Subject: Seven-axis arc welding robot arm

Dear colleagues,

We build welding cells for chassis and car-body suppliers, and need a seven-axis arc welding robot arm to put into them, 400 a year. Several stand round one workpiece. Each must be able to move its elbow out of a neighbour's way while the torch stays on the seam and the foot stays where it is.

It has to reach 1,434 mm from its turning axis to the bend of the wrist, and swing 150° to each side. It carries 3 kg at the tool end, centred up to 300 mm from the wrist's bend and 100 mm off the torch's axis. The main joints should do 180°/s, the three wrist joints 360°/s, and the wire should come back to within ±0.1 mm. The last 400 mm behind the wrist must pass between clamps 200 mm apart. With torch and wire feeder it may weigh 175 kg.

It works two shifts in spatter, fume and grinding dust. The torch cable is 24 mm thick. It must not catch on fixtures, and we want to change it without opening any gearing. Neither a power cut nor routine service may lose the joint positions.

Our floor plates take four M16 bolts on a 260 mm square. Our torch mounts have a 50 mm spigot, six M4 screws on a 62 mm circle and a 6 mm pin on that circle. Our cabinet holds 200 V servo amplifiers on a 1.5 kVA supply, and the welding source gives 350 A. The arm has to pass ISO 10218-1.

This is a mid-priced product: cost counts, but stoppages cost us more. We understand that you assemble and test in house, with machining, sheet-metal, welding and gear shops at hand, and buy in castings, forgings, mouldings, extrusions, coatings and drive parts.

Kind regards,
Cell engineering

---

**Where the seventh axis goes**

Six axes place a torch; the seventh has to move the elbow while the torch stands still. A floor track would do it by moving the foot, which the brief rules out. So I split the lower arm and let its upper half twist about its own length, ±90°. The order from the floor is S (turning), L (shoulder), E (twist), U (elbow), R (forearm roll), B (wrist bend) and T (torch roll).

The reach sets the links. L stands 150 mm forward of S, U is 614 mm from L, and B is 640 mm forward of U and 200 mm above it. Stretched out, that gives 150 + 614 + √(640² + 200²) = 1,434.5 mm.

The shoulder is the hardest joint. With the arm level, weight and payload ask about 506 N m of L, an estimate still to be tested. A size 42 cycloidal reducer is rated 410 N m and fails; size 52 is rated 520 N m. Its 1,300 W motor gives 8.34 × 88 × 0.8 = 587 N m, so the reducer is the limit. I leave out a balancer for now; the thin margin stays open until harness, retractor and stops are weighed.

That margin also places the twist. E's reducer and motor weigh 3.7 + 5.5 = 9.2 kg. Moving them 200 mm further out would add 9.2 × 9.81 × 0.2 = 18 N m and take L over its rating. They stay low, with the twist face 230 mm above L.

**Castings**

At 0.7 m from L, 2 kg uses up the 14 N m that are spare. The links beyond L are therefore cast in aluminium A356. So is the turret, and only the base is cast iron. Die casting can't draw a core from the closed box beside the E motor, and its dies cost too much for 400 a year. Sand casting with cores makes these shapes, and milling gives the seats. It asks for draft along each core box's opening, 1.2° outside and 1.5° in hollows, and for 2 mm of stock on machined faces.

The base is a drum of 149 mm radius on a 300 mm square foot. A pedestal inside it carries the S reducer, and sixteen ribs tie the pedestal to the foot. At L's peak of 1,120 N m, tilting over a corner, one M16 bolt sees about 1,120 / 0.37 = 3.0 kN; the arm's weight and acceleration add to that.

**The four large joints**

S, L, E and U use cycloidal reducers with their own main bearings, so none of the four needs a separate one. S, E and U have 450 W motors, which give 2.86 × 80 × 0.8 = 183 N m; E and U are asked for an estimated 137. At 3,000 rpm the motors allow 225°/s through 80:1 and 205°/s through 88:1. I set 220°/s, and 200°/s at L. Pilots centre each reducer; a dowel in a radial slot sets only its angle.

**A cable through the middle**

Outside the arm, a 24 mm torch cable would wind round the wrist and catch on clamps. I run it along the roll axis, through an open fork and out through the tool flange. The passage is 45 mm at the roll joint and 44 mm in the flange.

The R motor can't stand on that axis. It sits 120 mm to one side and drives a hollow strain wave reducer through gears of 36, 66 and 72 teeth. A guide tube that turns with the forearm keeps the cable off the fast parts, and lip seals keep the grease in. R has 54 N m for an estimated 16.

The two 100 W wrist motors lie crosswise at the rear of the forearm. Back to back, each with a 90 mm body and a 20 mm shaft, they would need 220 mm, more than the clamps allow. I set them 86 mm apart along the arm, side by side, with one belt in each prong. Over its covers the forearm is 82 + 96 = 178 mm wide.

B's belt turns a 50:1 strain wave reducer. It gives 0.318 × 50 × 0.72 × 22/16 = 15.7 N m for an estimated 14.5.

T goes through a belt, a bevel pair and an 18-tooth pinion to an 82-tooth wheel round the hollow flange, 25:1 in all. Play there would show at the wire. The wheel is split, and four springs of about 24 N at 34.3 mm radius push its halves apart with 3.3 N m. That exceeds the 3 × 9.81 × 0.1 = 2.9 N m of an off-centre tool at rest; in fast swings the springs can yield. A preloaded crossed-roller bearing carries the flange.

**Harness, spatter and stops**

The S cables roll in a U-shaped loop between drum and pedestal, the thick ones on bends of 55 to 59 mm, more than three diameters of the thickest trunk. Slit conduits carry the trunks past L, E and U. The welding cable runs outside the arm in clamps, and the gas hose hangs in a free arc behind it, so both could catch on a neighbour. A sprung retractor must hold them close to the arm, since a torn cable could burn someone; its stroke is to be worked out, and its weight counts at L. Steel plates cover the channels in the arm, and the motors' own housings, seals and paint face the dust.

Every motor has a brake and an absolute encoder. A battery keeps the encoders' counts while the power is off. It sits on a small door at the rear, beside a board. With a single socket, a battery change would cut the encoders off, so the board has two: the new pack is plugged in before the old one is drawn. A diode behind each socket keeps the new pack from charging the old one.

S, L, E, U and R have mechanical stops. The S dog can be joined by others on a ring of ten screw holes, to narrow the swing. Screws alone would take the blow in shear, so the turret has a dowel hole at each further place, 30°, 45° and 60° to either side.

**Building and servicing it**

The S reducer goes on the base first, then the turret with its hub, and the S and L drives. The first arm half, the E reducer and the second half follow. The elbow is built on a bench with its U reducer and screwed to the arm. The R reducer's wave generator is pressed into its bearing in the elbow. Wrist, forearm and the rest of that reducer then come as one unit; after them the gears, the cover and the harness go on. Each geared joint has a grease inlet and outlet, and each axis up to B a pair of holes for a zeroing pin. T is set with a jig between the flange's pin hole and a hole in the wrist.

**Check against the brief**

- Reach 1,434 mm: met. Swing 150°: met as drawn, 170° each way; the longer buffers at S may take no more than 20° of that, and whether they fit in it is to be checked.
- Elbow free to move with foot and torch still: E gives the freedom, ±90°; how far the elbow moves depends on the pose, and whether that clears a neighbour has to be worked out on the cell's layout.
- 3 kg at the stated offsets: to be tested. On the estimates above every joint stays within its rated torque, but B is at 92 % and L at 97 %, and the weight of harness, retractor and stronger stops may use up the rest. If it does, L needs a balancer or a larger reducer, and B a stronger motor.
- Speed: met, 200°/s at the slowest main joint and 410°/s at the slowest wrist joint.
- ±0.1 mm: to be tested.
- 200 mm gap: met, 178 mm.
- Mass: met as drawn, 153 kg with torch and feeder, plus about 5 kg of harness. That leaves 17 kg for the retractor and the stronger stops, which are still to be weighed.
- Torch cable not to catch: it runs inside the forearm, but lies open in the fork; how far it bows out as B bends is to be tested.
- Cable change without opening gears: met; with the torch mount off, it draws out through open bores of 44 and 45 mm.
- Joint positions kept: met at a power cut, at a battery change, and when a worn conduit is replaced. A closed conduit would come off only with the encoders unplugged, and their axes would have to be zeroed again. The conduits are therefore slit lengthwise. No trunk is thicker than half the bore, 18 mm in 36 and 16 mm in 32, so each passes the opened slit on its own, still plugged in. The conduits' life in the tight bends, and whether the slit stays shut there against dust and spatter, are to be tested. At a change of wrist belt, B's zeroing pin or, with the torch mount off, T's jig locks the joint, and the brake holds the motor; whether the position then comes back exactly is to be tested.
- Floor plate and torch mount: met, with four M16 on a 260 mm square, and a 50 mm pilot with six M4 and a 6 mm pin on a 62 mm circle.
- Supply: the voltage suits. The motors add up to 3,250 W but don't all work at once; the draw over a cycle is to be tested against 1.5 kVA. Raising the level arm at full speed takes 506 × 3.49 / 0.8 = 2.2 kW at L alone, so the cabinet must buffer such peaks or the controller slow L.
- 350 A: the terminal, feeder, mount and torch are rated for it; heating of the cables is to be tested.
- Two shifts in spatter and dust: to be tested. The S loop's bends are tight for moving cables; their life, and that of belts and reducers, has to be worked out.
- ISO 10218-1: missed as drawn. The buffers can't absorb a full-speed blow, some 430 J at S, so the controller's limits must prevent it. After such a blow, buffer, striker and dog are renewed. If the controller fails, the stops must still halt the loaded arm: those of S, L, E and U need buffers of longer stroke, with lugs, strikers and dog worked out for the blow, which may cost some swing.
- Cost: not costed.

Other weak spots remain. Toward the ends of travel the L and U conduits bend tighter than three diameters, so they are wearing parts. The feeder brushes E's conduit in the last 2° of U, so one of them must move, or U's range end sooner. The forearm and wrist patterns still need draft on their straight walls, and some milled edges on curved cast skin must be filed by hand.

I still have to draw the retractor, the stronger stops, and the draft that the forearm and wrist lack; the model that follows has none of them. All three must be in it before its release.

design.py (build123d, millimetres) builds the pieces and their assembly, and ends with product, the parts list, where each made piece names the folder of its shop programs. Its other words: bodies: what moves as one, the first standing still; joins: how the copies of a body hold; joints: a tree, each at 0 in the pose drawn; couples: gears, screws, belts and cables; cables: drawn only; order: each copy with the way it comes from, and how far; show: about six seconds of the product at work; stands: false if it is held, hung or bolted down; mounted: what a wall, door or bench holds; yearly: how many are made in a year; spec: the ratings, loads, sizes and flows of such a product; drives: what moves each axis; tools: tool points with their payload. Part 1 of 6:

FILE: design.py
"""Seven-axis arc welding robot with a twisting lower arm and a hollow wrist: 1,434 mm reach, 3 kg payload.

Sizes hold for the home pose: x forward, y to the motor side, z up, lower arm upright, forearm level, flange down.
Each link is drawn about its own joint. The axes are S, L, E, U, R, B and T from the floor.
"""

import contextlib
import functools
import math
from typing import NamedTuple

from build123d import *


class Seat(NamedTuple):
    """A milled face or bore, cut from one side down to a level. Points are the two coordinates across that side."""
    name: str
    side: str
    at: tuple
    size: object  # a diameter, or the circles of an outline
    level: float
    top: float
    kind: str = "plain"  # "fit": bored, with a lead-in; "through": no floor; "fit through"; "free": open to a face mill


class Holes(NamedTuple):
    """A pattern of holes from one side. A tapped one is drawn at the thread's diameter, as deep as the thread."""
    name: str
    side: str
    points: list
    d: float
    mouth: float
    depth: float
    kind: str = "through"  # "tap", "tap through", "ream", "ream through", "blind", or "spot" for a flat-bottomed seat
    pitch: float = 0
    frame: Location = Location()  # of a slanted face


class Bend(NamedTuple):
    """A bend in a flat blank: the middle line of its allowance, with the flap on its left. Positive folds up."""
    start: tuple
    end: tuple
    angle: float
    radius: float


class Reducer(NamedTuple):
    """Catalogue sizes of a cycloidal reducer, along its axis from the case's mounting face toward the motor."""
    size: int
    pilot: float
    flange: float
    step: float  # length of the pilot, and of the flange
    top: float
    case_circle: float
    case_holes: int
    case_screw: float
    carrier: float
    face: float
    wall: float  # of the casting that is bolted to the carrier
    bolt_circle: float
    bolt: float
    bolt_length: float
    dowel: tuple  # in the case's flange: diameter and length
    dowel_angle: float
    ratio: int  # of the input to the case, against the carrier
    rated: float
    peak: float
    grams: tuple  # case and carrier


class SmallMotor(NamedTuple):
    """Catalogue sizes of a servo motor of 60 frame, from its flange's face."""
    stack: tuple  # ends of stator, brake and encoder
    shaft: float
    shoulder: float
    length: float
    key: tuple
    key_at: float
    end_screw: tuple
    end_washer: tuple


class Plug(NamedTuple):
    """An angled circular plug: its thread, its nut's outside, and where the lead leaves."""
    thread: float
    nut: float
    outlet: tuple


class Clamp(NamedTuple):
    """A conduit's clamp or a cable's saddle, on a face of a link; turn: of the cable's way, from that face's second direction."""
    link: str
    side: str
    at: tuple
    level: float
    turn: float
    holds: object  # a conduit's diameter, or the circles of a bundle of cables
    tilt: float = 0  # of a sloping face
    sidestep: float = 0  # along the cable, on its way in


def polar(radius, angles, centre=(0, 0)):
    return [(centre[0] + radius * math.cos(math.radians(a)), centre[1] + radius * math.sin(math.radians(a))) for a in angles]


def spaced(count, first=0):
    return [first + 360 * k / count for k in range(count)]


def rounded(*corners):
    """The circles (u, v, radius) in the corners (u, v, radius) of a polygon, counter-clockwise; hollow corners get a negative radius."""
    if sum(a[0] * b[1] - b[0] * a[1] for a, b in zip(corners, corners[1:] + corners[:1])) < 0:
        corners = corners[::-1]
    circles = []
    for before, here, after in zip(corners[-1:] + corners[:-1], corners, corners[1:] + corners[:1]):
        point = Vector(*here[:2])
        a, b = (Vector(*before[:2]) - point).normalized(), (Vector(*after[:2]) - point).normalized()
        centre = point + (a + b).normalized() * (here[2] / math.sin(math.acos(a.dot(b)) / 2))
        circles.append((centre.X, centre.Y, math.copysign(here[2], b.cross(a).Z)))
    return circles


def oblong(u0, u1, v0, v1, r):
    return rounded((u0, v0, r), (u1, v0, r), (u1, v1, r), (u0, v1, r))


def grid(centre, pitches):
    return [(centre[0] + i * pitches[0] / 2, centre[1] + j * pitches[1] / 2) for i in (-1, 1) for j in (-1, 1)]


def allowance(angle, radius, thickness):
    """Length of a bend in the flat."""
    return math.radians(abs(angle)) * (radius + k_factor(radius, thickness) * thickness)


def k_factor(radius, thickness):
    return 0.38 if radius <= thickness else 0.43 if radius <= 3 * thickness else 0.5


def across(axis, level):
    """The sketch plane across an axis, with the two other coordinates in their order."""
    return {"X": Plane.YZ.offset(level), "Y": Plane.XZ.offset(-level), "Z": Plane.XY.offset(level)}[axis]


def way_of(side):
    return Vector([(side[1] == axis) * (1 if side[0] == "+" else -1) for axis in "XYZ"])


def spot(side, point, level):
    """The place at a point of a face, with its z pointing out of that side."""
    plane = across(side[1], level)
    return Location(Plane(plane.from_local_coords(point), x_dir=plane.x_dir, z_dir=way_of(side)))


def mouths(holes):
    return [holes.frame * spot(holes.side, point, holes.mouth) for point in holes.points]


def belt_centres(length, a, b):
    """Centre distance of two pulleys with these pitch diameters."""
    straight = (length - math.pi * (a + b) / 2) / 4
    return straight + math.sqrt(straight ** 2 - (b - a) ** 2 / 8)


# ---------------------------------------------------------------- axes
L_X, L_Z = 150, 450
E_RISE, U_RISE = 230, 614  # above L
R_RISE, B_REACH = 200, 640  # from U
T_OFFSET, T_DROP = 30, 200  # from B to the flange
POSE = {"S": 36, "L": -38, "E": 0, "U": -10, "R": 3, "B": 1, "T": 0}
# The controller holds every range. S, L, E, U and R meet stops just beyond it
RANGE = {"S": (-170, 170), "L": (-70, 148), "E": (-90, 90), "U": (-85, 150), "R": (-150, 150), "B": (-45, 180), "T": (-200, 200)}
SPEED = {"S": 220, "L": 200, "E": 220, "U": 220, "R": 410, "B": 410, "T": 610}

# ---------------------------------------------------------------- shop sizes
STOCK, DRAFT, POCKET_DRAFT = 2, 1.2, 1.5  # on the machined faces of castings; on their outside, and in their hollows, along the axis in which that core's box opens
PILOT_PLAY, SLIP, PRESS = 0.06, 0.03, 0.04  # off a pilot's diameter, off a keyed shaft's, and onto a pressed one's
LEAD_IN, BACKLASH = 0.5, 0.04  # off each gear's teeth
TIGHT, SNUG = 0.02, 0.012  # off the hole of a pressed dowel, and off the seat of a bearing's outer ring that turns; one that stands is a push fit
DOWEL, DOWEL_GRIP, ZERO_PIN, SMALL_ZERO_PIN = (6, 16), 8, 6, 4  # with its zero pin through both holes of a pair, an axis stands at home
SLOT_TRAVEL, SPOT_FACE = 0.5, 1  # of a dowel each way in its slot; the depth of a head's seat in a cast skin
PITCH = {3: 0.5, 4: 0.7, 5: 0.8, 6: 1, 8: 1.25, 10: 1.5, 12: 1.75, 16: 2}
CLEAR = {3: 3.4, 4: 4.5, 5: 5.5, 6: 6.6, 8: 9, 10: 11, 16: 18}
HEAD = {3: 5.5, 4: 7, 5: 8.5, 6: 10, 8: 13, 10: 16, 12: 18}
WASHER = {4: (9, 0.8), 8: (16, 1.6), 10: (20, 2)}  # captive under a head
SOCKET = {3: 2.5, 4: 3, 5: 4, 6: 5, 8: 6, 10: 8, 12: 10}
THIN, SHEET, PLATE, THICK = 1.52, 3.04, 4.76, 9.53  # stock gauges
SHEET_RADIUS, PLATE_RADIUS = 4.6, 5.5  # of their bends

RV42 = Reducer(42, 130, 159, 20, 36, 145, 32, 6, 110, 45, 17, 78, 10, 35, (6, 35), 123.75, 80, 410, 1020, (2700, 3400))  # at S
RV52 = Reducer(52, 130, 159, 21, 41, 145, 32, 6, 110, 50, 15, 78, 10, 35, (6, 35), 123.75, 88, 520, 1120, (3000, 3800))  # at L: the same flange, with discs a quarter wider
RV25 = Reducer(25, 104, 133, 16, 30, 118, 24, 5, 88, 38, 15, 66, 8, 30, (5, 30), 120, 80, 245, 610, (1700, 2000))  # at E and U
RV_EFFICIENCY, CARRIER_BOLTS, CARRIER_SEAT, CARRIER_DOWEL_ANGLE = 0.8, 9, 5, 60
CARRIER_RING, TUBE_RING, RING_ROOM = (34, 2), (50, 2), 1.6  # O-rings between flat faces, squeezed by a fifth
CARRIER_RING_SEAT = 38.5
MOTOR_FACE = {"S": 83, "L": 83, "E": 69, "U": 88}  # from the case's mounting face
SLEEVE_D, INPUT_SEAL = 28, (28, 40, 7)
MOTOR_SIDE, MOTOR_PILOT, MOTOR_CIRCLE, MOTOR_FLANGE = 130, 110, 145, 12
MOTOR_SHAFT, MOTOR_SHAFT_LENGTH, MOTOR_KEY, MOTOR_KEY_Z = 19, 35, (6, 20), -21
STATOR_LENGTH = {450: 86, 1300: 131}  # by watts
MOTOR_TORQUE = {100: (0.318, 0.955), 400: (1.27, 3.82), 450: (2.86, 8.92), 1300: (8.34, 23.3)}  # rated and peak, N m
MOTOR_GRAMS = {100: (420, 140, 240, 100), 400: (850, 320, 430, 100), 450: (2700, 1100, 1400, 300), 1300: (4900, 2200, 1500, 300)}  # stator, rotor, brake, encoder
BRAKE_LENGTH, ENCODER_LENGTH, POWER_SOCKET, ENCODER_SOCKET = 40, 29, 66, 45  # the sockets' faces, from the axis
SMALL_SIDE, SMALL_PILOT, SMALL_CIRCLE, SMALL_FLANGE = 60, 50, 70, 6
SMALL_SHAFT, SMALL_SHOULDER, SMALL_SHAFT_LENGTH, SMALL_KEY = 8, 6, 20, (2, 6)
SMALL_MOTOR = {100: SmallMotor((46, 72, 90), SMALL_SHAFT, SMALL_SHOULDER, SMALL_SHAFT_LENGTH, SMALL_KEY, 13, (3, 8), (3.2, 11, 1)),
               400: SmallMotor((70, 106, 126), 14, 4, 30, (5, 20), 17, (5, 12), (5.5, 20, 2))}
SMALL_WATTS = {"R": 400, "B": 100, "T": 100}  # R has the large hollow wave generator to speed up
WAVE_RATIO, WAVE_EFFICIENCY = {"R": 30, "B": 50}, 0.72
DUCT_D, DUCT_STEP = (6.8, 5), 45  # a grease outlet narrows after this depth


def case_dowel(rv, at=(0, 0), hand=1):
    """hand is -1 on a face across y, whose second direction runs against the reducer's."""
    return polar(rv.case_circle / 2, [hand * rv.dowel_angle], at)


def carrier_dowel(rv, at=(0, 0), hand=1):
    return polar(rv.bolt_circle / 2, [hand * CARRIER_DOWEL_ANGLE], at)


def dowel_slot(name, side, points, d, mouth, centre=(0, 0), through=0):
    """Beside a pilot a dowel only sets the angle, so its seat is a slot that points at the pilot's centre; through: the wall that it passes"""
    (u, v), = points
    angle = math.degrees(math.atan2(v - centre[1], u - centre[0]))
    ends = [(*end, (d + SLIP) / 2) for end in polar(SLOT_TRAVEL, [angle, angle + 180], (u, v))]
    return Seat(name, side, (u, v), ends, mouth - sum(way_of(side)) * ((through or DOWEL_GRIP) + 0.5), mouth, "through" if through else "plain")


def plug_seat(side, point, d, skin):
    """The spot face on which a screw plug's collar seals."""
    return Holes("plug's seat", side, [point], d + 5, skin + sum(way_of(side)), 1 + SPOT_FACE, "spot")


def duct_level(rv):
    """Between the carrier's O-ring and the input seal."""
    return rv.face + (RING_ROOM + rv.wall - INPUT_SEAL[2]) / 2


def grease_outlet(point, mouth, axis_x=0):
    """Grease enters behind a reducer's case, passes its gears, and leaves from under the input seal by this duct between two carrier bolts."""
    return [Holes("grease outlet", "-X", [point], 8, mouth, 10, "tap"), Holes("its duct", "-X", [point], DUCT_D[0], mouth, DUCT_STEP, "blind"),
            Holes("its duct's end", "-X", [point], DUCT_D[1], mouth + DUCT_STEP, axis_x - SLEEVE_D / 2 - 2 - mouth - DUCT_STEP)]


# ---------------------------------------------------------------- end stops: the head of a screw on one link meets a buffer on the other
STRIKER, STRIKER_BOSS, BUFFER, OVERTRAVEL, LUG_WIDTH = (12, 20), 32, (16, 8), 1, 22
LUG_GAP = 2.5  # at L and U, from the striker's seat to the end of a lug, which sweeps over the other link's cast skin


def buffer_seats(axis, centre, level, radius, first, last):
    """The faces of two lugs, with z toward the strikers, which come as far as these angles within the range."""
    return [across(axis, level).location * Pos(*centre) * Rot(0, 0, angle + way * OVERTRAVEL) * Pos(radius, way * (HEAD[STRIKER[0]] / 2 + BUFFER[1])) * Rot(90 * way, 0, 0)
            for angle, way in ((first, -1), (last, 1))]


def buffer_holes(seats):
    return [Holes("buffer", "+Z", [(0, 0)], 6, 0, 10, "tap", frame=seat) for seat in seats]


def striker_cuts(side, points, level):
    return [*(Seat("striker's seat", side, point, HEAD[STRIKER[0]] + 8, level, level + STOCK * sum(way_of(side))) for point in points),
            Holes("strikers", side, points, STRIKER[0], level, STRIKER[1] + 3, "tap")]


# ---------------------------------------------------------------- the harness, and where it is held at both ends of each loop
LEAD, SMALL_LEAD, SMALL_SIGNAL, USER_CABLE, HOSE, WELD_CABLE, TORCH_CABLE = 8, 6, 5, 6, 8, 16, 24
SLEEVE_FILL = 0.75


def trunk(*leads):
    """The diameter of these leads in one sleeve."""
    return math.ceil(math.sqrt(sum(d * d for d in leads) / SLEEVE_FILL))


def bundle(d, rider=0):
    """The circles of a cable on a saddle, and of two thin ones that ride on it."""
    return [(0, d / 2, d / 2), *((way * rider / 2, (d + math.sqrt(d * d + 2 * d * rider)) / 2, rider / 2) for way in (1, -1) if rider)]


# S and L have leads of their own, and both hoses run beside the trunks. E's leads leave at its upper clamp; those of U, R, B and T and the user's cable go on
UPPER_LEADS = {"power": (LEAD, *[SMALL_LEAD] * 3), "signal": (SMALL_LEAD, *[SMALL_SIGNAL] * 3, USER_CABLE)}
POWER, SIGNAL = trunk(LEAD, *UPPER_LEADS["power"]), trunk(SMALL_LEAD, *UPPER_LEADS["signal"])
UPPER_POWER, UPPER_SIGNAL = (trunk(*leads) for leads in UPPER_LEADS.values())
LOWER_CONDUIT, UPPER_CONDUIT = 42, 38  # with bores of 36 and 32, a little over half filled
TROUGH_Z, TRAY_FLOOR, TRAY_Z = (19, 29), 199, (183, 260)
# each lane of the S loop: its radius, the angle of its saddle, its rolling bend, and its cables, of which the thin ones lie inside that bend
TROUGH_LANES = {"signal": (94, 90, 55, bundle(SIGNAL, SMALL_LEAD)), "power": (111.5, 112.5, 59, bundle(POWER, LEAD)), "welding": (129, 90, 55, bundle(WELD_CABLE, HOSE))}
CLAMP_FLOOR, SADDLE_SCREW, TIE_AT, TIE_SIZE = 4, (5, 10), 11.5, (4.8, 1.3)
LEAD_BUNDLE = [(way * d / 2, v, d / 2) for way, d, v in ((1, LEAD, LEAD / 2), (1, SMALL_LEAD, LEAD + SMALL_LEAD / 2), (-1, SMALL_LEAD, LEAD + SMALL_LEAD / 2), (-1, LEAD, LEAD / 2))]
# two ties bind each cable of the S loop to a saddle in the base, and to another on the turret
SADDLES = {**{("base", name): Clamp("base", "+Z", polar(r, [a])[0], TROUGH_Z[1], a, cables) for name, (r, a, _, cables) in TROUGH_LANES.items()},
           ("turret", "signal"): Clamp("turret", "+Z", (-102, -107), TRAY_FLOOR, 46, bundle(SIGNAL)), ("turret", "power"): Clamp("turret", "+Z", (-111, -125), TRAY_FLOOR, 46, bundle(POWER, HOSE)),
           ("turret", "leads"): Clamp("turret", "+Z", (-170, -32), TRAY_FLOOR, 0, LEAD_BUNDLE), ("lid", "welding"): Clamp("turret", "+Z", (-128, -66), TRAY_Z[1] + PLATE, 0, bundle(WELD_CABLE))}
# a conduit's clamp is a cradle and a cap with bell mouths, and two screws pass both; each loop has one at its lower end and one at its upper end
CLAMP_LENGTH, CLAMP_SCREW, CLAMP_TOP, CLAMP_SIDE, CLAMP_MOUTH = 30, (5, 40), 32, (4.5, 5), (10, 2)  # from the bore to a screw, and on to the edge; the mouth's length and flare
CONDUIT_CLAMPS = {("L", 0): Clamp("turret", "-Y", (21, 261), -114, 145, LOWER_CONDUIT, sidestep=20), ("L", 1): Clamp("first arm", "-Y", (2, 66), -117.5, 180, LOWER_CONDUIT),
                  ("E", 0): Clamp("first arm", "-Z", (-72, -30), 160, -10, LOWER_CONDUIT), ("E", 1): Clamp("second arm", "+Z", (-28, -89), 176, 26, LOWER_CONDUIT, tilt=-18),
                  ("U", 0): Clamp("second arm", "-Y", (-2, 274), -132.5, 202, UPPER_CONDUIT), ("U", 1): Clamp("elbow", "-Y", (86, 97), -140, 90, UPPER_CONDUIT)}


def clamp_seat(clamp):
    return spot(clamp.side, clamp.at, clamp.level) * Rot(clamp.tilt, 0, 0) * Rot(0, 0, clamp.turn)


def clamp_points(d):
    return [(way * (d / 2 + CLAMP_SIDE[0]), 0) for way in (-1, 1)]


def saddles_on(part):
    return [clamp for (where, _), clamp in SADDLES.items() if where == part]


def clamp_holes(link):
    return [*(Holes("conduit clamp", "+Z", clamp_points(clamp.holds), CLAMP_SCREW[0], 0, CLAMP_SCREW[1] - CLAMP_TOP + 1, "tap", frame=clamp_seat(clamp))
              for clamp in CONDUIT_CLAMPS.values() if clamp.link == link),
            *(Holes("cable saddle", clamp.side, [clamp.at], SADDLE_SCREW[0], clamp.level, 7.5, "tap") for clamp in saddles_on(link))]


# ---------------------------------------------------------------- base
FOOT, FOOT_HEIGHT, FOOT_BOLTS = 300, 20, 260  # four M16 on a 260 square
ANCHOR_LENGTH, ANCHOR_STUB = 25, 3  # the bolts are drawn only as far as their entry into the floor plate
DRUM_R, DRUM_WALL, DRUM_TOP = 149, 6.5, 175
S_CASE_Z, PEDESTAL_R, BASE_RIBS, BASE_RIB = 120, 82, 16, 8
BOX_X, BOX_HALF, BOX_Z, BOX_WALL = (-240, -168), 146, (3, 140), 6
S_STOP_R, S_STOP_Z, S_STOP_HALF, S_ZERO_AT, S_ZERO_Z = 164, 151, 9, (-187, 0), 174
FOOT_POINTS = [(x * FOOT_BOLTS / 2, y * FOOT_BOLTS / 2) for x in (1, -1) for y in (-1, 1)]
PANEL_POINTS = [(y, z) for y in (-138, 0, 138) for z in (11, 132)]
S_INLET, S_GREASE_Z, EARTH_AT = (0, -40), S_CASE_Z - 33, (-96, 138)
CABLE_WAY = oblong(-74, 74, 33, 128, 14)  # from the connector box into the trough
HOSE_WAY, HOSE_WAY_X, HOSE_AT = oblong(-22.5, -11.5, 9.5, 18.5, 4), -149, (-17, 14)  # from under the trough into the connector box
S_CASE_POINTS = polar(RV42.case_circle / 2, spaced(16))
BASE_CUTS = [
    Seat("foot", "-Z", (0, 0), oblong(-155, 155, -155, 155, 5), 0, -STOCK, "free"),
    Holes("anchor bolts", "-Z", FOOT_POINTS, CLEAR[16], 0, FOOT_HEIGHT + 1),
    Holes("locating holes", "-Z", [(138, -96), (138, 96)], 12, 0, FOOT_HEIGHT + 2, "ream through"),
    Holes("grease inlet", "-Z", [S_INLET], 10, S_GREASE_Z, 8, "tap through"),
    Seat("reducer face", "+Z", (0, 0), 2 * PEDESTAL_R + 4, S_CASE_Z, S_CASE_Z + STOCK),
    Seat("reducer pilot", "+Z", (0, 0), RV42.pilot, S_CASE_Z - RV42.step - 1, S_CASE_Z, "fit"),
    Holes("case screws", "+Z", S_CASE_POINTS, RV42.case_screw, S_CASE_Z, 18, "tap"),
    dowel_slot("case dowel", "+Z", case_dowel(RV42), RV42.dowel[0], S_CASE_Z),
    Holes("zero pin", "+Z", [S_ZERO_AT], ZERO_PIN, S_ZERO_Z, 12, "ream"),
    Holes("washer seats", "+Z", FOOT_POINTS, 32, FOOT_HEIGHT + 1.5, 2.5, "spot"),
    Holes("earth screw's seat", "+Z", [EARTH_AT], 18, FOOT_HEIGHT + 1.5, 2.5, "spot"),
    Seat("panel face", "-X", (0, 0), oblong(-150, 150, -1, 146, 5), BOX_X[0], BOX_X[0] - STOCK, "free"),
    Holes("panel screws", "-X", PANEL_POINTS, 5, BOX_X[0], 10, "tap"),
]
DRAIN_POINTS = grid((0, 0), (160, 160))  # in the floor of the cable trough
BASE_JIG = [
    Holes("drain holes", "-Z", DRAIN_POINTS, CLEAR[6], TROUGH_Z[0], TROUGH_Z[1] - TROUGH_Z[0]),
    Holes("stop pads", "+Y", [(-S_STOP_R, S_STOP_Z)], 6, S_STOP_HALF, 2 * S_STOP_HALF, "tap through"),
    Holes("earth screw", "+Z", [EARTH_AT], 8, FOOT_HEIGHT + 0.5, FOOT_HEIGHT + STOCK + 0.5, "tap through"),
    Holes("cable saddles", "-Z", [clamp.at for clamp in saddles_on("base")], SADDLE_SCREW[0], TROUGH_Z[0], TROUGH_Z[1] - TROUGH_Z[0], "tap through"),
]

# connector panel, seen from behind: u runs to the right, which is -y
MULTIPOLE_AT, MULTIPOLE_WINDOW, MULTIPOLE_SCREWS = [(-110, 72), (-56, 72)], (35, 86), (32, 103)  # cut-out and holes of a bulkhead housing of size 16 B, EN 175301-801
# neither of the controller's plugs enters the other's inlet: the inserts' columns and rows, their pins' diameter, and the side of the two coding pins
INSERTS = {"Multipole connector": (6, 12, 1.6, -1), "Power connector": (4, 10, 2.5, 1)}
USER_SOCKET_AT, AIR_AT, WELD_TERMINAL_AT, TERMINAL_SCREWS = (-10, 104), [(-10, 66), (-10, 36)], (116, 55), 44
GREASE_PORT_AT = (116, 106)  # inlet of the S reducer
BATTERY_DOOR_AT, BATTERY_WINDOW, DOOR_SCREWS = (52, 72), (60, 96), (68, 84)
BATTERY_AT, BATTERY_EARS, BOARD_AT = (0, -22), 42, (0, 26)  # on the door
BOARD_SIZE, BOARD_HOLES, BOARD_THICK, SPACER = (52, 36), (44, 28), 1.6, 8
PACK_SOCKETS, PACK_CONTACTS, CONTACT_D = [(-18, 0), (-8, 0)], [(0, -2), (0, 2)], 1.2  # the free socket takes the new pack before the old one is drawn

# ---------------------------------------------------------------- turret
TURRET_Z, TURRET_R, TURRET_RIM = 177, 170, 197
HUB_D, HUB_FLANGE, HUB_FLANGE_THICK, HUB_CIRCLE = 170, 210, 11, 192
L_CASE_Y, L_FACE_Y, L_NOSE_ROOM = -85, -45, RV52.pilot + 6  # the reducer's nose dips into the upright
L_MOTOR_Y = L_CASE_Y + MOTOR_FACE["L"]
# rows of a flowing body: z, x0, x1, y0, y1, then the corner radii rear right, front right, front left, rear left
UPRIGHT = [(190, 30, 152, -100, 128, 10, 84, 100, 10), (235, 30, 158, -100, 132, 10, 60, 96, 10), (280, 36, 174, -70, 134, 10, 24, 88, 10),
           (322, 50, 196, -48, 122, 8, 12, 80, 10), (360, 68.5, 214, -44, 78, 6, 6, 54, 10), (400, 69, 233, -44, 47, 6, 5, 36, 12),
           (450, 69, 246, -44, 31, 6, 5, 24, 12), (485, 69.5, 240, -44, 24, 6, 5, 20, 12), (512, 78, 223, -44, 18, 6, 5, 12, 12),
           (530, 100, 201, -44, 13, 6, 5, 13, 14), (538, 126, 175, -44, 8, 6, 5, 14, 14)]
UPRIGHT_ROOM = [(201, 39, 143, -91, 120, 8, 76, 92, 8), (235, 39, 149, -91, 123, 8, 52, 88, 8), (280, 54, 164, -59, 125, 8, 16, 80, 8),
                (318, 73, 185, -39, 112, 8, 8, 72, 8), (358, 75.5, 204, -35, 66, 6, 6, 46, 8)]
TUB = rounded((-78, -108, 14), (84, -108, 30), (84, 118, 20), (22, 162, 20), (-66, 162, 10), (-66, 100, 20), (-78, 80, 20))
SHROUD = [(300, -68, 83, -107, -40, 12, 29, 6, 6), (325, -46, 82, -107, -40, 12, 29, 6, 6), (352, -26, 72, -107, -44, 10, 26, 6, 6), (371, -17, 40, -106, -56, 6, 14, 6, 6)]
TUB_TOP, WELL_R = 322, 87
SHIPPING_BOSSES, SHIPPING_TOP = [(0, -94), (0, 132)], 376  # two M10 for the shipping bracket
GUARD_Y = -180
DUCT = rounded((-88, TRAY_Z[0], 6), (38, TRAY_Z[0], 10), (78, 262, 12), (78, 292, 8), (-30, 292, 10), (-62, TRAY_Z[1], 6), (-88, TRAY_Z[1], 6))
TRAY_EDGE = [(-90, -172, 8), (-196, -84, 30), (-236, 0, 150), (-200, 92, 12), (-151.5, 94, 8), (-150, 158, 8)]
TRAY = rounded((-60, -172, 6), *TRAY_EDGE, (-60, 158, 6))
TRAY_ROOM = rounded((-79, -167, 3), (-88, -167, 3), (-192, -80, 25), (-230, 0, 145), (-196, 87, 8), (-146.5, 89, 12), (-145, 153, 3), (-72, 153, 3), (-84, 70, 20), (-84, -104, 12), (-79, -116, 6))
DUCT_ROOM = rounded((-84, 189, 6), (33, 189, 8), (72, 263, 10), (72, 278, 6), (84, 284, 0), (84, 300, 0), (-2, 300, 0), (-2, 286, 4), (-27, 286, 6), (-60, 254, 6), (-84, 254, 6))
DUCT_Y, DUCT_WINDOW = (-174, -114), rounded((-60, 196, 8), (22, 196, 8), (58, 262, 8), (52, 287, 8), (-26, 284.5, 8), (-60, 244, 8))
CABLE_SLOT = rounded((-88, -98, 8), (-126, -80, 30), (-156, 0, 80), (-128, 84, 30), (-88, 100, 8), (-88, 60, 20), (-110, 0, 60), (-88, -60, 20))
GUARD_POINTS, GUARD_STUD = [(-70, 200), (-70, 250), (32, 208), (67, 272), (10, 314)], (-19, 257)  # the stud takes the cell's cable support
GUARD_FOLD, WING_ANGLE, WING_POINTS, WING_BOSS = -89, 40, [(-150, 206), (-150, 246)], 13
WING_BEND = allowance(WING_ANGLE, SHEET_RADIUS, SHEET)
GUARD_WING = spot("-Y", (0, 0), GUARD_Y) * Pos(GUARD_FOLD + WING_BEND / 2, 0, -SHEET_RADIUS) * Rot(0, -WING_ANGLE, 0) * Pos(WING_BEND / 2 - GUARD_FOLD, 0, SHEET_RADIUS)
SWITCH_PAD, SWITCH_PAD_Y, SWITCH_POINTS = oblong(98, 144, 276, 305, 6), -72, [(106, 293), (119, 284), (133, 284), (133, 297)]
LID_POINTS = [(-214, 0), (-186, -79), (-190, 84), (-138, -122), (-94, -158), (-142, 150)]
DOG_SIZE, DOG_CIRCLE, DOG_PITCH = (22, 62, 16), 324, 15  # the other holes of the ring take further dogs, which narrow the range
DOG_PIN, DOG_PIN_AT, DOG_PIN_GRIP = (10, 32), (161, 0), 17  # a hardened dowel takes the blow, and the screws only hold the dog down
DOG_POINTS = polar(DOG_CIRCLE / 2, [-DOG_PITCH / 2, DOG_PITCH / 2])
ZERO_LUG = rounded((122, 520, 0), (128, 556, 4), (186, 556, 4), (196, 520, 0))
HUB_DOWEL = (HUB_CIRCLE / 2, 0)
S_OUTLET, S_OUTLET_Y = (-20, 280), 163  # for grease, in the left wall
L_STOP_R, L_STRIKER_ANGLES, L_STRIKER_Y, L_ZERO_R = 103, (228, 259), -47, 89
L_STRIKERS, L_ZERO_AT = polar(L_STOP_R, L_STRIKER_ANGLES, (L_X, L_Z)), (L_X + L_ZERO_R, L_Z)
L_OUTLET, L_OUTLET_X = (L_CASE_Y + duct_level(RV52), L_Z), 66
TURRET_CUTS = [
    Seat("underside", "-Z", (0, 0), 2 * TURRET_R + 6, TURRET_Z, TURRET_Z - STOCK, "free"),
    Seat("hub bore", "-Z", (0, 0), HUB_D, TURRET_RIM + 4, TURRET_Z, "fit through"),
    Holes("hub screws", "-Z", polar(HUB_CIRCLE / 2, spaced(8, 22.5)), 8, TURRET_Z, 17, "tap"),
    Holes("hub dowel", "-Z", [HUB_DOWEL], DOWEL[0] - TIGHT, TURRET_Z, DOWEL_GRIP + 1, "ream"),
    Holes("dog screws", "-Z", polar(DOG_CIRCLE / 2, [DOG_PITCH * (k + 0.5) for k in range(-5, 5)]), 8, TURRET_Z, TURRET_RIM + 1 - TURRET_Z, "tap through"),
    Holes("dogs' dowels", "-Z", polar(DOG_PIN_AT[0], [DOG_PITCH * k for k in (-4, -3, -2, 0, 2, 3, 4)]), DOG_PIN[0] - TIGHT, TURRET_Z, TURRET_RIM + 1 - TURRET_Z, "ream through"),
    Holes("zero pin of S", "-Z", [S_ZERO_AT], ZERO_PIN, TRAY_Z[0], TRAY_FLOOR - TRAY_Z[0], "ream through"),
]
TURRET_JIG = [
    Holes("guard screws", "-Y", GUARD_POINTS, 6, GUARD_Y, 12, "tap"),
    Holes("lid screws", "+Z", LID_POINTS, 5, TRAY_Z[1], 11, "tap"),
    Holes("shipping bracket", "+Z", SHIPPING_BOSSES, 10, SHIPPING_TOP, 18, "tap"),
    Holes("grease port", "+Y", [S_OUTLET], 12, S_OUTLET_Y, 10, "tap through", 1),
    *grease_outlet(L_OUTLET, L_OUTLET_X, L_X),
    Holes("zeroing jig", "-Y", [(x, 547) for x in range(139, 176, 12)], 4, -41, 16, "tap through"),
    Holes("limit switch", "-Y", SWITCH_POINTS, 4, SWITCH_PAD_Y, 8, "tap"),
    Holes("wing screws", "+Z", WING_POINTS, 6, 0, WING_BOSS, "tap through", frame=GUARD_WING),
    *clamp_holes("turret"),
]
LID_EDGE_X, NOTCH_X, NOTCH_HALF, NOTCH_R = -80, -120, 26, 8  # the motors' leads pass the lid in a notch
LID_WINDOW, HOOD_HOLE = oblong(-125, -99, 54, 98, 10), 21  # for the welding cable
HOOD_AT, HOOD_SIZE, HOOD_FOOT = (-114, 94), (40, 94, 43), 11  # over the welding cable's way through the lid

# ---------------------------------------------------------------- first arm half, from L
L_BOSS_R, L_BOSS_Y, L_PAD_Y, L_MARK_ANGLES = 85, -117, -92, (-62, -82)
L_ROOM_Y, L_RECESS = L_BOSS_Y + 8, (16, 1.5)  # the grease room's floor, and its recess for the head of the input gear's screw
L_CASE_POINTS = polar(RV52.case_circle / 2, [-22.5, -11.25, 0, 11.25, 22.5, 157.5, 168.75, 180, 191.25, 202.5, 225, 247.5, 270, 292.5, 315])
ARM1_PLATE_Y, ARM_REAR_X, ARM1_TOP = -168, -100, 218
E_CASE_Z, E_HOUSING_R, E_HOUSING_Z = 201, 72, 163
E_CASE_POINTS = polar(RV25.case_circle / 2, spaced(12, 15))
ARM1 = [(38, -70, 68, -115, -92, 6, 6, 4, 4), (55, -78, 70, -127, -90, 18, 14, 4, 4), (75, -86, 73, -150, -89, 34, 24, 5, 5),
        (100, -94, 78, -165, -88, 42, 32, 6, 6), (130, -99, 82, -167, -84, 42, 36, 6, 6), (180, -99, 85, -167, -76, 42, 36, 6, 6),
        (198, -98, 84, -156, -72, 40, 36, 6, 6), (211, -93, 81, -130, -70, 30, 30, 6, 6), (217, -84, 76, -104, -70, 16, 16, 6, 6)]
SHELF = rounded((-92, -104, 6), (80, -104, 6), (80, 4, 16), (-92, 4, 30))
ARM1_RIB = rounded((-110, -46, 1), (-119, -46, 2), (-123, 10, 40), (-158, 62, 60), (-165, 110, 2), (-110, 110, 1))
CHANNEL_HALF, RIB_HALF = 34, 46
ARM1_ROOM, ARM1_ROOM_X, ARM1_POCKET = oblong(-190, -96, 106, 184, 9), (36, -86), oblong(-146, -96.5, 96, 188, 12)
ARM1_PLATE_POINTS, ARM1_WRAP_POINTS = [(31, 176), (33, 119), (-44, 114)], [(-110, 130), (-110, 176)]
E_LOOP_EXIT = (-58, 134)
L_INLET, E_INLET = (9, -52), (0, -30)  # for grease
L_BUFFERS = buffer_seats("Y", (0, 0), L_STRIKER_Y - LUG_GAP - BUFFER[0] / 2, L_STOP_R, *(angle + end for angle, end in zip(L_STRIKER_ANGLES, RANGE["L"])))
L_LUGS = (55, 55)  # their length behind each buffer
E_STOP_R, E_STRIKER_ANGLES, E_ZERO_AT, E_ZERO_Z = 82, (215, 325), (0, 77), (160, 196)
E_STRIKERS = polar(E_STOP_R, E_STRIKER_ANGLES)

# ---------------------------------------------------------------- second arm half, from the twist face
U_Z = U_RISE - E_RISE
U_CASE_Y, U_BOSS_R, U_BOSS_Y, U_CAP_R, U_CAP_Y = -105, 71, -132, 47, -138
U_CASE_POINTS = polar(RV25.case_circle / 2, [0, 15, 30, 60, 90, 120, 150, 165, 180, 255, 270, 285], (0, U_Z))
ARM2_PLATE_Y = -184
ARM2 = [(6, -87, 75, -100, 80, 30, 30, 72, 72), (12, -94, 82, -128, 84, 42, 38, 76, 76), (26, -100, 86, -151, 85, 46, 46, 78, 78),
        (52, -101, 85, -169, 85, 46, 48, 78, 78), (92, -100.5, 78.5, -180, 85, 44, 40, 70, 70), (140, -100, 72, -183, 85, 42, 28, 60, 60),
        (220, -100, 61.5, -183, 85, 42, 16, 50, 50), (268, -91, 58.5, -181, 85, 38, 13, 50, 50), (300, -82, 60.5, -168, 85, 30, 13, 50, 50),
        (328, -72.5, 62.5, -146, 85, 22, 13, 50, 50), (362, -62, 61, -129, 85, 10, 10, 50, 50)]
ARM2_ROOM = [(34, -92, 78, -143, 95, 40, 42, 8, 8), (54, -94, 78, -161, 95, 39, 41, 8, 8), (92, -93.5, 71.5, -173, 95, 37, 33, 8, 8),
             (140, -93, 65, -176, 95, 35, 21, 8, 8), (220, -93, 54.5, -176, 95, 35, 10, 8, 8), (262, -85, 51.5, -174, 95, 31, 8, 8, 8),
             (294, -76.5, 52.5, -163, 95, 22, 8, 8, 8)]
ARM2_WALL, ARM2_WALL_Y, ARM2_BAY_Y, ARM2_FLOOR, ARM2_LEDGE_R = 7, -88, -121, 36, 88
ARM2_SCOOP = [(z, x0, x1, ARM2_WALL_Y, 95, 3, 3, 3, 3) for z, x0, x1 in ((ARM2_FLOOR, -89.5, 75), (54, -90, 74.5), (92, -89.5, 68), (146, -89, 60.5))]
ARM2_BAY = rounded((120, 34, 0), (34, 34, 30), (-50, 100, 200), (ARM2_BAY_Y, 170, 90), (ARM2_BAY_Y, 270, 80), (-93, 316, 20), (-93, 400, 0), (120, 400, 0))
ARM2_PLATE_POINTS, ARM2_WRAP_POINTS = [(32, 217), (-42, 217), (-43, 150)], [(-132, 150), (-132, 214)]
# A turned hub sits under the arm, on the E reducer's carrier. The motor's pilot is so a through bore, and all of the E seat is cut from below
E_HUB_D, E_HUB_CIRCLE, E_HUB_SEAT, E_MOTOR_Z, E_THREAD_Z = 133, 122, 14, E_CASE_Z - E_RISE + MOTOR_FACE["E"], 22
E_HUB_POINTS, E_HUB_DOWEL, E_MOTOR_POINTS = polar(E_HUB_CIRCLE / 2, spaced(12, 15)), (E_HUB_CIRCLE / 2, 0), polar(MOTOR_CIRCLE / 2, spaced(4, 45))
U_INLET, E_OUTLET, E_OUTLET_X = (-16, U_Z + 34), (0, 19), -98  # for grease
# the box that carries the twist: its inner wall stands beside the motor, and follows the bay's edge above it
ARM2_CHANNEL_Z, CHANNEL_FLOOR, ARM2_NOTCH = 184, U_BOSS_Y - 0.5, rounded((-20, 262, 4), (-20, U_Z - 44, 4), (-100, U_Z - 20, 4), (-100, 326, 4))
HARNESS_WAY, CORE_WINDOWS = oblong(-31, 15, 195, 239, 15), [(-46, 76), (26, 76)]
CLAMP_SHELF = (-62, 10, -120, -68, 13)  # for the E conduit's clamp: its ends in x and y, and its thickness; it stays clear of the motor's way in
E_LUG_Z, E_MOTOR_PAD = (-10.5, 26), oblong(-67, 67, -67, 67, 20)
E_BUFFERS = buffer_seats("Z", (0, 0), -2, E_STOP_R, *(angle - end for angle, end in zip(E_STRIKER_ANGLES, RANGE["E"][::-1])))
U_STOP_R, U_STRIKER_ANGLE, U_STRIKER_Y, U_ZERO_R, U_ZERO_Y = 86, 52, -72, 95, (-76, -70, -56)  # the arm's boss, and both faces of the elbow's lug
U_BUFFERS = buffer_seats("Y", (0, U_Z), U_STRIKER_Y - LUG_GAP - BUFFER[0] / 2, U_STOP_R, *(U_STRIKER_ANGLE + end for end in RANGE["U"]))
CLAMP_AT = {"first arm": (18, 104), "second arm": (16, 240)}
CLAMP_REACH, WRAP_RADIUS, WRAP_END_Y = 18, 40, {"first arm": -100, "second arm": -120}

# ---------------------------------------------------------------- elbow housing, from U
U_MOTOR_Y = U_CASE_Y + MOTOR_FACE["U"]
U_FACE_Y, U_PAD_X = U_CASE_Y + RV25.face - CARRIER_SEAT, 59  # the motor's pad ends short of the hood
ELBOW_X, R_FACE_X, WING_Y, COVER_Y = (72, 150), 152, -140, -197
U_STRIKERS, U_OUTLET, U_OUTLET_X = polar(U_STOP_R, [U_STRIKER_ANGLE]), (U_CASE_Y + duct_level(RV25), 0), -79
R_MODULE, R_TEETH, R_MOTOR_ANGLE = 1, (36, 66, 72), -41  # pinion, idler and wheel in a line, at 7.7 m/s
R_IDLER_AT = polar(R_MODULE * sum(R_TEETH[1:]) / 2, [R_MOTOR_ANGLE], (0, R_RISE))[0]
R_MOTOR_AT = polar(R_MODULE * sum(R_TEETH[:2]) / 2, [R_MOTOR_ANGLE], R_IDLER_AT)[0]
IDLER_PIN, IDLER_PIN_X, IDLER_SEAT_X = (10, 40), 67, 96.4  # the seat leaves the idler's stack 0.4 of end play
R_HOUSING_R, LOBE_R = 104, 62
ELBOW = [(-133, 95, 7), (-20, 78, -10), (*R_MOTOR_AT, LOBE_R), (120, 196, -14), (0, R_RISE, R_HOUSING_R), (-116, 302, -40), (-133, 255, 7)]
HOOD_COVE, ELBOW_SIDE = 18, [(0, 0, 76), (92, 8, 18), (60, 84, 90), (141, 112, 8), (82, 112, 8), (58, 88, -14)]
GUSSET = rounded((73, 112, 7), (73, 66, 7), (118, 60, 9), (149, 88, 9), (149, 112, 7))
BRACKET, BRACKET_Y = rounded((-40, 74, 5), (-160, 74, 8), (-160, 52, 10), (-62, -6, 5)), (-54, -19)
FEEDER_PADS, WEB_POINTS = [(-145, -36), (-70, -36)], [(-128, 57), (-92, 57), (-92, 35)]
GEAR_ROOM_X, R_WALL_X, R_OUTER_X, R_FLANGE_X = 98, 112, 124, 164
R_REDUCER_D, R_INNER_D, R_INPUT_D, R_OUTER_CIRCLE, R_INNER_CIRCLE, R_SPIGOT = 170, 120, 65, 158, 104, 140
R_BEARING, R_SEAL, TUBE_SEAL, PINION_SEAL, TUBE_BORE = (65, 85, 10), (170, 182, 7), (50, 62, 7), (30, SMALL_PILOT, 5), 45
R_GEAR_X, R_WHEEL_CIRCLE = (80, 87), 58.5
R_SPLINE_POINTS, R_SPLINE_DOWEL, R_FLANGE_DOWEL = polar(R_INNER_CIRCLE / 2, spaced(8, 22.5)), polar(R_INNER_CIRCLE / 2, [90]), polar(R_OUTER_CIRCLE / 2, [22.5])
SEAL_RING_D, SEAL_RING_THICK, SEAL_RING_CIRCLE, SEAL_RING_PILOT = 200, 10, 191, 176
SEAL_RING_POINTS, R_STOP_POINTS, R_STOP_DOWEL, R_ZERO_AT = (polar(SEAL_RING_CIRCLE / 2, angles) for angles in ([20, 70, 110, 160, 200, 340], [250, 290], [270], [90]))
R_STOP_THICK, R_STOP_WELL, R_STOP_PIN = 12.7, 4.5, (5, 30)
GEAR_COVER = [(0, R_RISE, 87), (0, 96, -15), (*R_MOTOR_AT, LOBE_R), (106, 200, -16)]
GEAR_COVER_POINTS = polar(81, [60, 120, 10, 180, 235], (0, R_RISE)) + polar(57.3, [45, -25, -105], R_MOTOR_AT)
GEAR_COVER_PINS = polar(81, [150, 255], (0, R_RISE))
CABLE_COVER = rounded((ELBOW_X[0], 247, 9), (ELBOW_X[0], 116, 12), (117, 68, 10), (ELBOW_X[1], 94, 12), (ELBOW_X[1], 247, 10))
CABLE_COVER_POINTS, CABLE_COVER_EAR = [(83, 253), (137, 253), (80, 168)], 6
CABLE_COVER_NOTCH, NOTCH_WALL = oblong(50, 87, 159, 183, 4), 4.5  # in its rear edge, for the third screw
R_PLUG, R_PLUG_X = (116, 118), ELBOW_X[1] + 1
R_OUTLET = (62, 230)  # for grease, in the gear cover
COUPLING_X, COUPLING_POINTS = 104, [(109, 157), (123, 157)]  # under the cable cover
VALVE_AT, VALVE_SCREWS = (-133, 205), 60

# ---------------------------------------------------------------- forearm, from B
ROOT_X, ROOT_R, ROOT_THICK = R_FLANGE_X - B_REACH, 86, 13
R_DOG_GAP = 4  # from the root's face to the dog, which passes the heads of the seal ring's screws
COVER_CENTRES, COVER_R, NEAR_END_R, FAR_END_R = [(-405, -50), (-300, -50)], 47, 51, 54
NEAR_Y, FAR_Y, COVER_HEIGHT, COVER_LIP, COVER_WALL, RIM = -67, 81, 15, 5, 3.5, 7
FOREARM = [(-457, -56, 8), (*COVER_CENTRES[0], COVER_R - 1), (*COVER_CENTRES[1], COVER_R - 1), (0, 0, NEAR_END_R - 1), (-190, 422, -400), (-380, 97, -60), (-457, 48, 8)]
FORK_X, FORK_NEAR, FORK_FAR = -265, -47.5, 66
TROUGH_X, TROUGH_FLOOR = -405, -16
BELT_PITCH, BELT_WIDTH, PULLEY_TEETH = 4.5, 6, {"motor": 16, "B": 22, "T": 44}
BELT_LENGTH = {"B": 158 * BELT_PITCH, "T": 207 * BELT_PITCH}
PULLEY_D = {name: teeth * BELT_PITCH / math.pi for name, teeth in PULLEY_TEETH.items()}
PITCH_LINE = 0.38  # of the belt, above the pulley's tips

WRIST_MOTOR_Z, BELT_PLANE = -54, 20  # the belt runs this far from a motor's face
WRIST_MOTOR_X = {n: -math.sqrt(belt_centres(BELT_LENGTH[n], PULLEY_D["motor"], PULLEY_D[n]) ** 2 - WRIST_MOTOR_Z ** 2) for n in "BT"}
WRIST_MOTOR_Y, INPUT_Y = {"B": -52, "T": 63.5}, {"B": -49.5, "T": 62.5}  # each motor's face, and the first bearing of its input shaft
PLUG_WINDOWS = {axis: (x - 6, WRIST_MOTOR_Z, 25) for axis, x in WRIST_MOTOR_X.items()}  # behind each motor, under the other cover
B_ZERO_AT, EAR_Y = (0, -71), (-57, -49.5)
MOTOR_PLATE_POINTS = [(-38, 0), (38, -22), (38, 22)]
MOTOR_PLATE = [(-39, 0, 6), (-25, -24.5, 6), (39, -24.5, 6), (39, 24.5, 6), (-25, 24.5, 6)]
BELT_TAKE_UP = 2  # each way
INPUT_BEARING, INPUT_BEARING_GAP, SPACER_SEAL, SUPPORT_BEARING, SUPPORT_Y = (10, 22, 6), 4, (14, 20, 3), (40, 52, 7), 69
B_HOUSING_D, B_HOUSING_FLANGE, B_HOUSING_CIRCLE, B_HOUSING_Y, B_OUTLET = 66, 81, 74, (-47, -58, -62), (21, 0)
B_REDUCER_D, B_REDUCER_Y, B_CASE_CIRCLE, B_SPLINE_D, B_SPLINE_CIRCLE, B_SPLINE_BORE = 90, (-31, -42), 84, 69, 60, 51
B_CASE_POINTS, B_SPLINE_POINTS = polar(B_CASE_CIRCLE / 2, spaced(6)), polar(B_SPLINE_CIRCLE / 2, spaced(6))

END_RECESS, PULLEY_WIDTH, PULLEY_FLANGE = 11.6, 8, (2.5, 1.2)  # the flange's height over the teeth, and its thickness
INPUT_NOSE, CROSS_PIN, CROSS_PIN_AT, INPUT_KEY_AT, INPUT_END = 6, (2, 10), -4, 20, 23.5
TUBE_FLANGE_D, TUBE_FLANGE_END, FLOAT = 55.3, 4, 0.4  # the support bearing's seat is FLOAT too deep, so that the B reducer alone sets the wrist's place

# ---------------------------------------------------------------- wrist, from B
T_SHAFT_Y, T_MODULE, T_TEETH, BEVEL_TEETH = 40, 1, (18, 82), (15, 30)
WRIST_TOP, WRIST_FACE_Y, WRIST_FOOT, WRIST_NECK = 38, 63, -180, -125
T_HOUSING = [(-174, -23, 83, -53, 55, 27, 28, 40, 27), (-162, -23, 83, -53, 55, 27, 32, 44, 27), (-148, -23, 82, -52, 54, 26, 44, 48, 26), (-134, -22, 78, -47, 51, 22, 45, 46, 22),
             (-121, -21, 71, -41, 47, 14, 40, 40, 18)]
FAR_LEG = [(-140, -21, 46, 22, 59, 8, 8, 24, 16), (-110, -26, 38, 23, 60, 6, 6, 20, 16), (-70, -34, 25, 24, 60, 6, 6, 12, 12), (-30, -32, 28, 22, 60, 6, 6, 8, 8), (-10, -28, 28, 22, 60, 6, 6, 8, 8)]
NEAR_LEG = [(-158, -14, 52, -51, -26, 10, 14, 4, 4), (-135, -18, 49, -47, -26.5, 9, 12, 4, 4), (-105, -26, 36, -41, -27.5, 5, 6, 3, 3), (-70, -35, 24, -38, -27.5, 3, 3, 3, 3),
            (-35, -40, 28, -38, -27.5, 3, 3, 3, 3), (-8, -41, 33, -38, -27.5, 3, 3, 3, 3)]
T_FOOT = [(T_OFFSET + 27, -27, 27), (T_OFFSET + 27, 27, 27), (0, T_SHAFT_Y, 20), (T_OFFSET - 27, -27, 27)]
FOOT_SCREW, FOOT_Y = (6, -174), -54
T_GEAR_ROOM, T_GEAR_Z, RETAINER_D, RETAINER_CIRCLE = 89, (-164, -154), 106, 98
# one preloaded crossed-roller bearing carries the torch without play
T_BEARING, T_BEARING_Z, T_LOWER_SEAL, T_UPPER_SEAL, T_WHEEL_BORE = (60, 76, 8), -184, (72, 86, 7), (52, 62, 7), 58
T_SEAL_Z = WRIST_NECK - 3 - T_UPPER_SEAL[2]  # the mouth of the upper seal's seat
PINION_BEARING, BEVEL_BEARING, PINION_BEARING_Z, BEVEL_BEARING_Z = (12, 21, 5), (10, 19, 5), -150, -25
# the upper bearing sets the T shaft's place; the lower one floats, and a wave washer presses it down with 30 N, as the bevel gears' thrust does
WAVE_WASHER, WAVES, WAVE_FITTED, WAVE_FREE = (17, 20.6, 0.3), 3, 1.2, 1.7
TRUNNION_PILOT, TRUNNION_SEAT_Y, TRUNNION_POINTS = 39, WRIST_FACE_Y - 2, polar(15.5, [30, 150, 210, 330])
CAP_SCREWS = 23
SETTING_R, SETTING_ANGLE, SETTING_PIN = 36, 135, 3  # of the hole through both halves of the T wheel
T_OUTLET, T_OUTLET_Z = (T_OFFSET + SETTING_R, 0), WRIST_NECK + 8  # for grease; the setting pin is drawn out through it
TOOL_CIRCLE, TOOL_PILOT, TOOL_BORE = 62, 50, 44  # six M4, 10 deep, and a 6 mm pin hole
RETAINER_ANGLES, T_ZERO_AT = [20, 70, 160, 225, 290, 340], (RETAINER_CIRCLE / 2, 0)
NECK_D, NECK_START, NECK_RADIUS, NECK_BEND, NECK_RUN, NOZZLE_D, NOZZLE_LENGTH = 16, 169, 150, 35, 66, 19, 70


def carrier_cuts(rv, axis, at, case, motor, land, pad=None, mouth=None):
    """Seats and holes that take a reducer's carrier on one side and its motor on the other; case: the level of the case's face.
    land and pad are the sizes of the two faces; a land that is sunk has its mouth's level."""
    near, far, floor = "-" + axis, "+" + axis, case + rv.face + rv.wall
    face = case + rv.face - CARRIER_SEAT
    half = MOTOR_SIDE / 2 + 2
    return [
        Seat("carrier face", near, at, land, face, mouth or face - STOCK),
        Seat("carrier pilot", near, at, rv.carrier, case + rv.face, face, "fit"),
        Seat("O-ring seat", near, at, CARRIER_RING_SEAT, case + rv.face + RING_ROOM, case + rv.face),
        Seat("input bore", near, at, SLEEVE_D + 5, floor + 1, case + rv.face + RING_ROOM, "through"),
        Holes("carrier bolts", near, polar(rv.bolt_circle / 2, spaced(CARRIER_BOLTS), at), CLEAR[rv.bolt], case + rv.face, rv.wall + STOCK),
        dowel_slot("carrier dowel", near, carrier_dowel(rv, at, -1 if axis == "Y" else 1), DOWEL[0], case + rv.face, at),
        Seat("motor face", far, at, pad or oblong(at[0] - half, at[0] + half, at[1] - half, at[1] + half, 20), case + motor, case + motor + STOCK),
        Seat("motor pilot", far, at, MOTOR_PILOT, floor, case + motor, "fit"),
        Seat("seal seat", far, at, INPUT_SEAL[1], floor - INPUT_SEAL[2], floor, "fit"),
        Holes("motor screws", far, polar(MOTOR_CIRCLE / 2, spaced(4, 45), at), 8, case + motor, 16, "tap"),
    ]


def boss_cuts(rv, at, case, back, points):
    """Seats and holes of an arm's boss that is screwed to a reducer's case."""
    rim = case + rv.step - 1
    return [
        Seat("boss rim", "+Y", at, rv.flange + 16, rim, rim + STOCK),
        Seat("case seat", "+Y", at, rv.flange + 0.5, case, rim),
        Seat("case pilot", "+Y", at, rv.pilot, case - rv.step - 1, case, "fit"),
        Holes("case screws", "+Y", points, CLEAR[rv.case_screw], case, case - back),
        dowel_slot("case dowel", "+Y", case_dowel(rv, at, -1), rv.dowel[0], case, at),
        Holes("screw seats", "-Y", points, HEAD[rv.case_screw] + 1.5, back - 3, 3.5, "spot"),
    ]


def cover_circles(end_r):
    """A forearm cover's outline: level over the motors, then rising to the wrist."""
    (rear, z), (knee, _) = COVER_CENTRES
    return [(rear, z, COVER_R), (knee, z, COVER_R), (0, 0, end_r), (knee - 8, z + COVER_R + 60, -60)]


def cover_points(end_r):
    """Its ten screws, 5.5 inside the edge."""
    (rear, z), (knee, _) = COVER_CENTRES
    r, end = COVER_R - 5.5, end_r - 5.5
    slope = math.degrees(math.atan2(-z, -knee))
    points = [(rear - r, z), (-350, z + r), (-352, z - r), *polar(end, [slope])]
    for way, shares in ((1, (0.2, 0.5, 0.82)), (-1, (0.2, 0.5, 0.82))):
        a, b = polar(r, [slope + 90 * way], (knee, z))[0], polar(end, [slope + 90 * way])[0]
        points += [(a[0] + (b[0] - a[0]) * s, a[1] + (b[1] - a[1]) * s) for s in shares]
    return points


def shifted(items, du, dv):
    return [(u + du, v + dv, *rest) for u, v, *rest in items]


TURRET_CUTS += [
    Seat("boss face", "-Y", (L_X, L_Z), 2 * L_BOSS_R + 6, L_FACE_Y, L_FACE_Y - STOCK),
    *carrier_cuts(RV52, "Y", (L_X, L_Z), L_CASE_Y, MOTOR_FACE["L"], L_NOSE_ROOM, mouth=L_FACE_Y),
    *striker_cuts("-Y", L_STRIKERS, L_STRIKER_Y),
    Holes("zero pin of L", "-Y", [L_ZERO_AT], ZERO_PIN, -44, 12, "ream"),
]
ARM1_CUTS = boss_cuts(RV52, (0, 0), L_CASE_Y, L_BOSS_Y, L_CASE_POINTS) + [
    Holes("recess for the input screw", "+Y", [(0, 0)], L_RECESS[0], L_ROOM_Y + 1, 1 + L_RECESS[1], "spot"),
    plug_seat("-Y", L_INLET, 8, L_BOSS_Y),
    Holes("grease inlet", "-Y", [L_INLET], 8, L_BOSS_Y + SPOT_FACE, 10.5, "tap through"),
    Holes("limit switch dog", "-Y", polar(L_BOSS_R - 4.5, L_MARK_ANGLES), 4, L_BOSS_Y, 8, "tap"),
    Holes("zero pin of L", "+Y", [(L_ZERO_R, 0)], ZERO_PIN, L_PAD_Y, L_PAD_Y - L_BOSS_Y - 2, "ream through"),
    Seat("shelf", "+Z", (0, 0), 2 * E_HOUSING_R + 10, ARM1_TOP, ARM1_TOP + STOCK),
    Seat("case seat", "+Z", (0, 0), RV25.flange + 0.5, E_CASE_Z, ARM1_TOP),
    Seat("case pilot", "+Z", (0, 0), RV25.pilot, E_CASE_Z - RV25.step - 1, E_CASE_Z, "fit"),
    Holes("case screws", "+Z", E_CASE_POINTS, RV25.case_screw, E_CASE_Z, 16, "tap"),
    dowel_slot("case dowel", "+Z", case_dowel(RV25), RV25.dowel[0], E_CASE_Z),
    Holes("zero pin of E", "+Z", [E_ZERO_AT], ZERO_PIN, E_ZERO_Z[1], E_ZERO_Z[1] - E_ZERO_Z[0], "ream through"),
    *striker_cuts("+Z", E_STRIKERS, ARM1_TOP),
]
ARM1_JIG = [
    Holes("plate screws", "-Y", ARM1_PLATE_POINTS, 6, ARM1_PLATE_Y, 12, "tap"),
    Holes("wrap screws", "-X", ARM1_WRAP_POINTS, 6, ARM_REAR_X, 12, "tap"),
    Holes("grease inlet", "-Z", [E_INLET], 8, E_HOUSING_Z, 8, "tap through"),
    *buffer_holes(L_BUFFERS),
    *clamp_holes("first arm"),
]
E_MOTOR_SEAT = Seat("motor face", "+Z", (0, 0), E_MOTOR_PAD, E_MOTOR_Z, E_MOTOR_Z + STOCK)  # faced from behind, through the bore
ARM2_CUTS = boss_cuts(RV25, (0, U_Z), U_CASE_Y, U_BOSS_Y, U_CASE_POINTS) + [
    Seat("hub seat", "-Z", (0, 0), E_HUB_D + 0.5, E_HUB_SEAT, E_LUG_Z[0]),
    Seat("pilot of hub and motor", "-Z", (0, 0), MOTOR_PILOT, E_MOTOR_Z + STOCK + 1, E_HUB_SEAT, "fit through"),
    Holes("hub screws", "-Z", E_HUB_POINTS, 6, E_HUB_SEAT, 18, "tap"),
    Holes("hub dowel", "-Z", [E_HUB_DOWEL], DOWEL[0] - TIGHT, E_HUB_SEAT, DOWEL_GRIP + 1, "ream"),
    Holes("tap's way", "-Z", E_MOTOR_POINTS, 8.5, ARM2[0][0], E_THREAD_Z - ARM2[0][0], "spot"),
    Holes("motor screws", "-Z", E_MOTOR_POINTS, 8, E_THREAD_Z, E_MOTOR_Z + STOCK - E_THREAD_Z, "tap through"),
    plug_seat("-Y", U_INLET, 8, U_CAP_Y),
    Holes("grease inlet", "-Y", [U_INLET], 8, U_CAP_Y + SPOT_FACE, 12, "tap through"),
    Holes("zero pin of E", "-Z", [E_ZERO_AT], ZERO_PIN, E_LUG_Z[0], 14, "ream"),
    Holes("zero pin of U", "+Y", [(0, U_Z - U_ZERO_R)], ZERO_PIN, U_ZERO_Y[0], 12, "ream"),
]
ARM2_JIG = [
    Holes("plate screws", "-Y", ARM2_PLATE_POINTS, 6, ARM2_PLATE_Y, 12, "tap"),
    Holes("wrap screws", "-X", ARM2_WRAP_POINTS, 6, ARM_REAR_X, 12, "tap"),
    *grease_outlet(E_OUTLET, E_OUTLET_X)[:2],
    *buffer_holes(E_BUFFERS + U_BUFFERS),
    *clamp_holes("second arm"),
]
R_AT = (0, R_RISE)
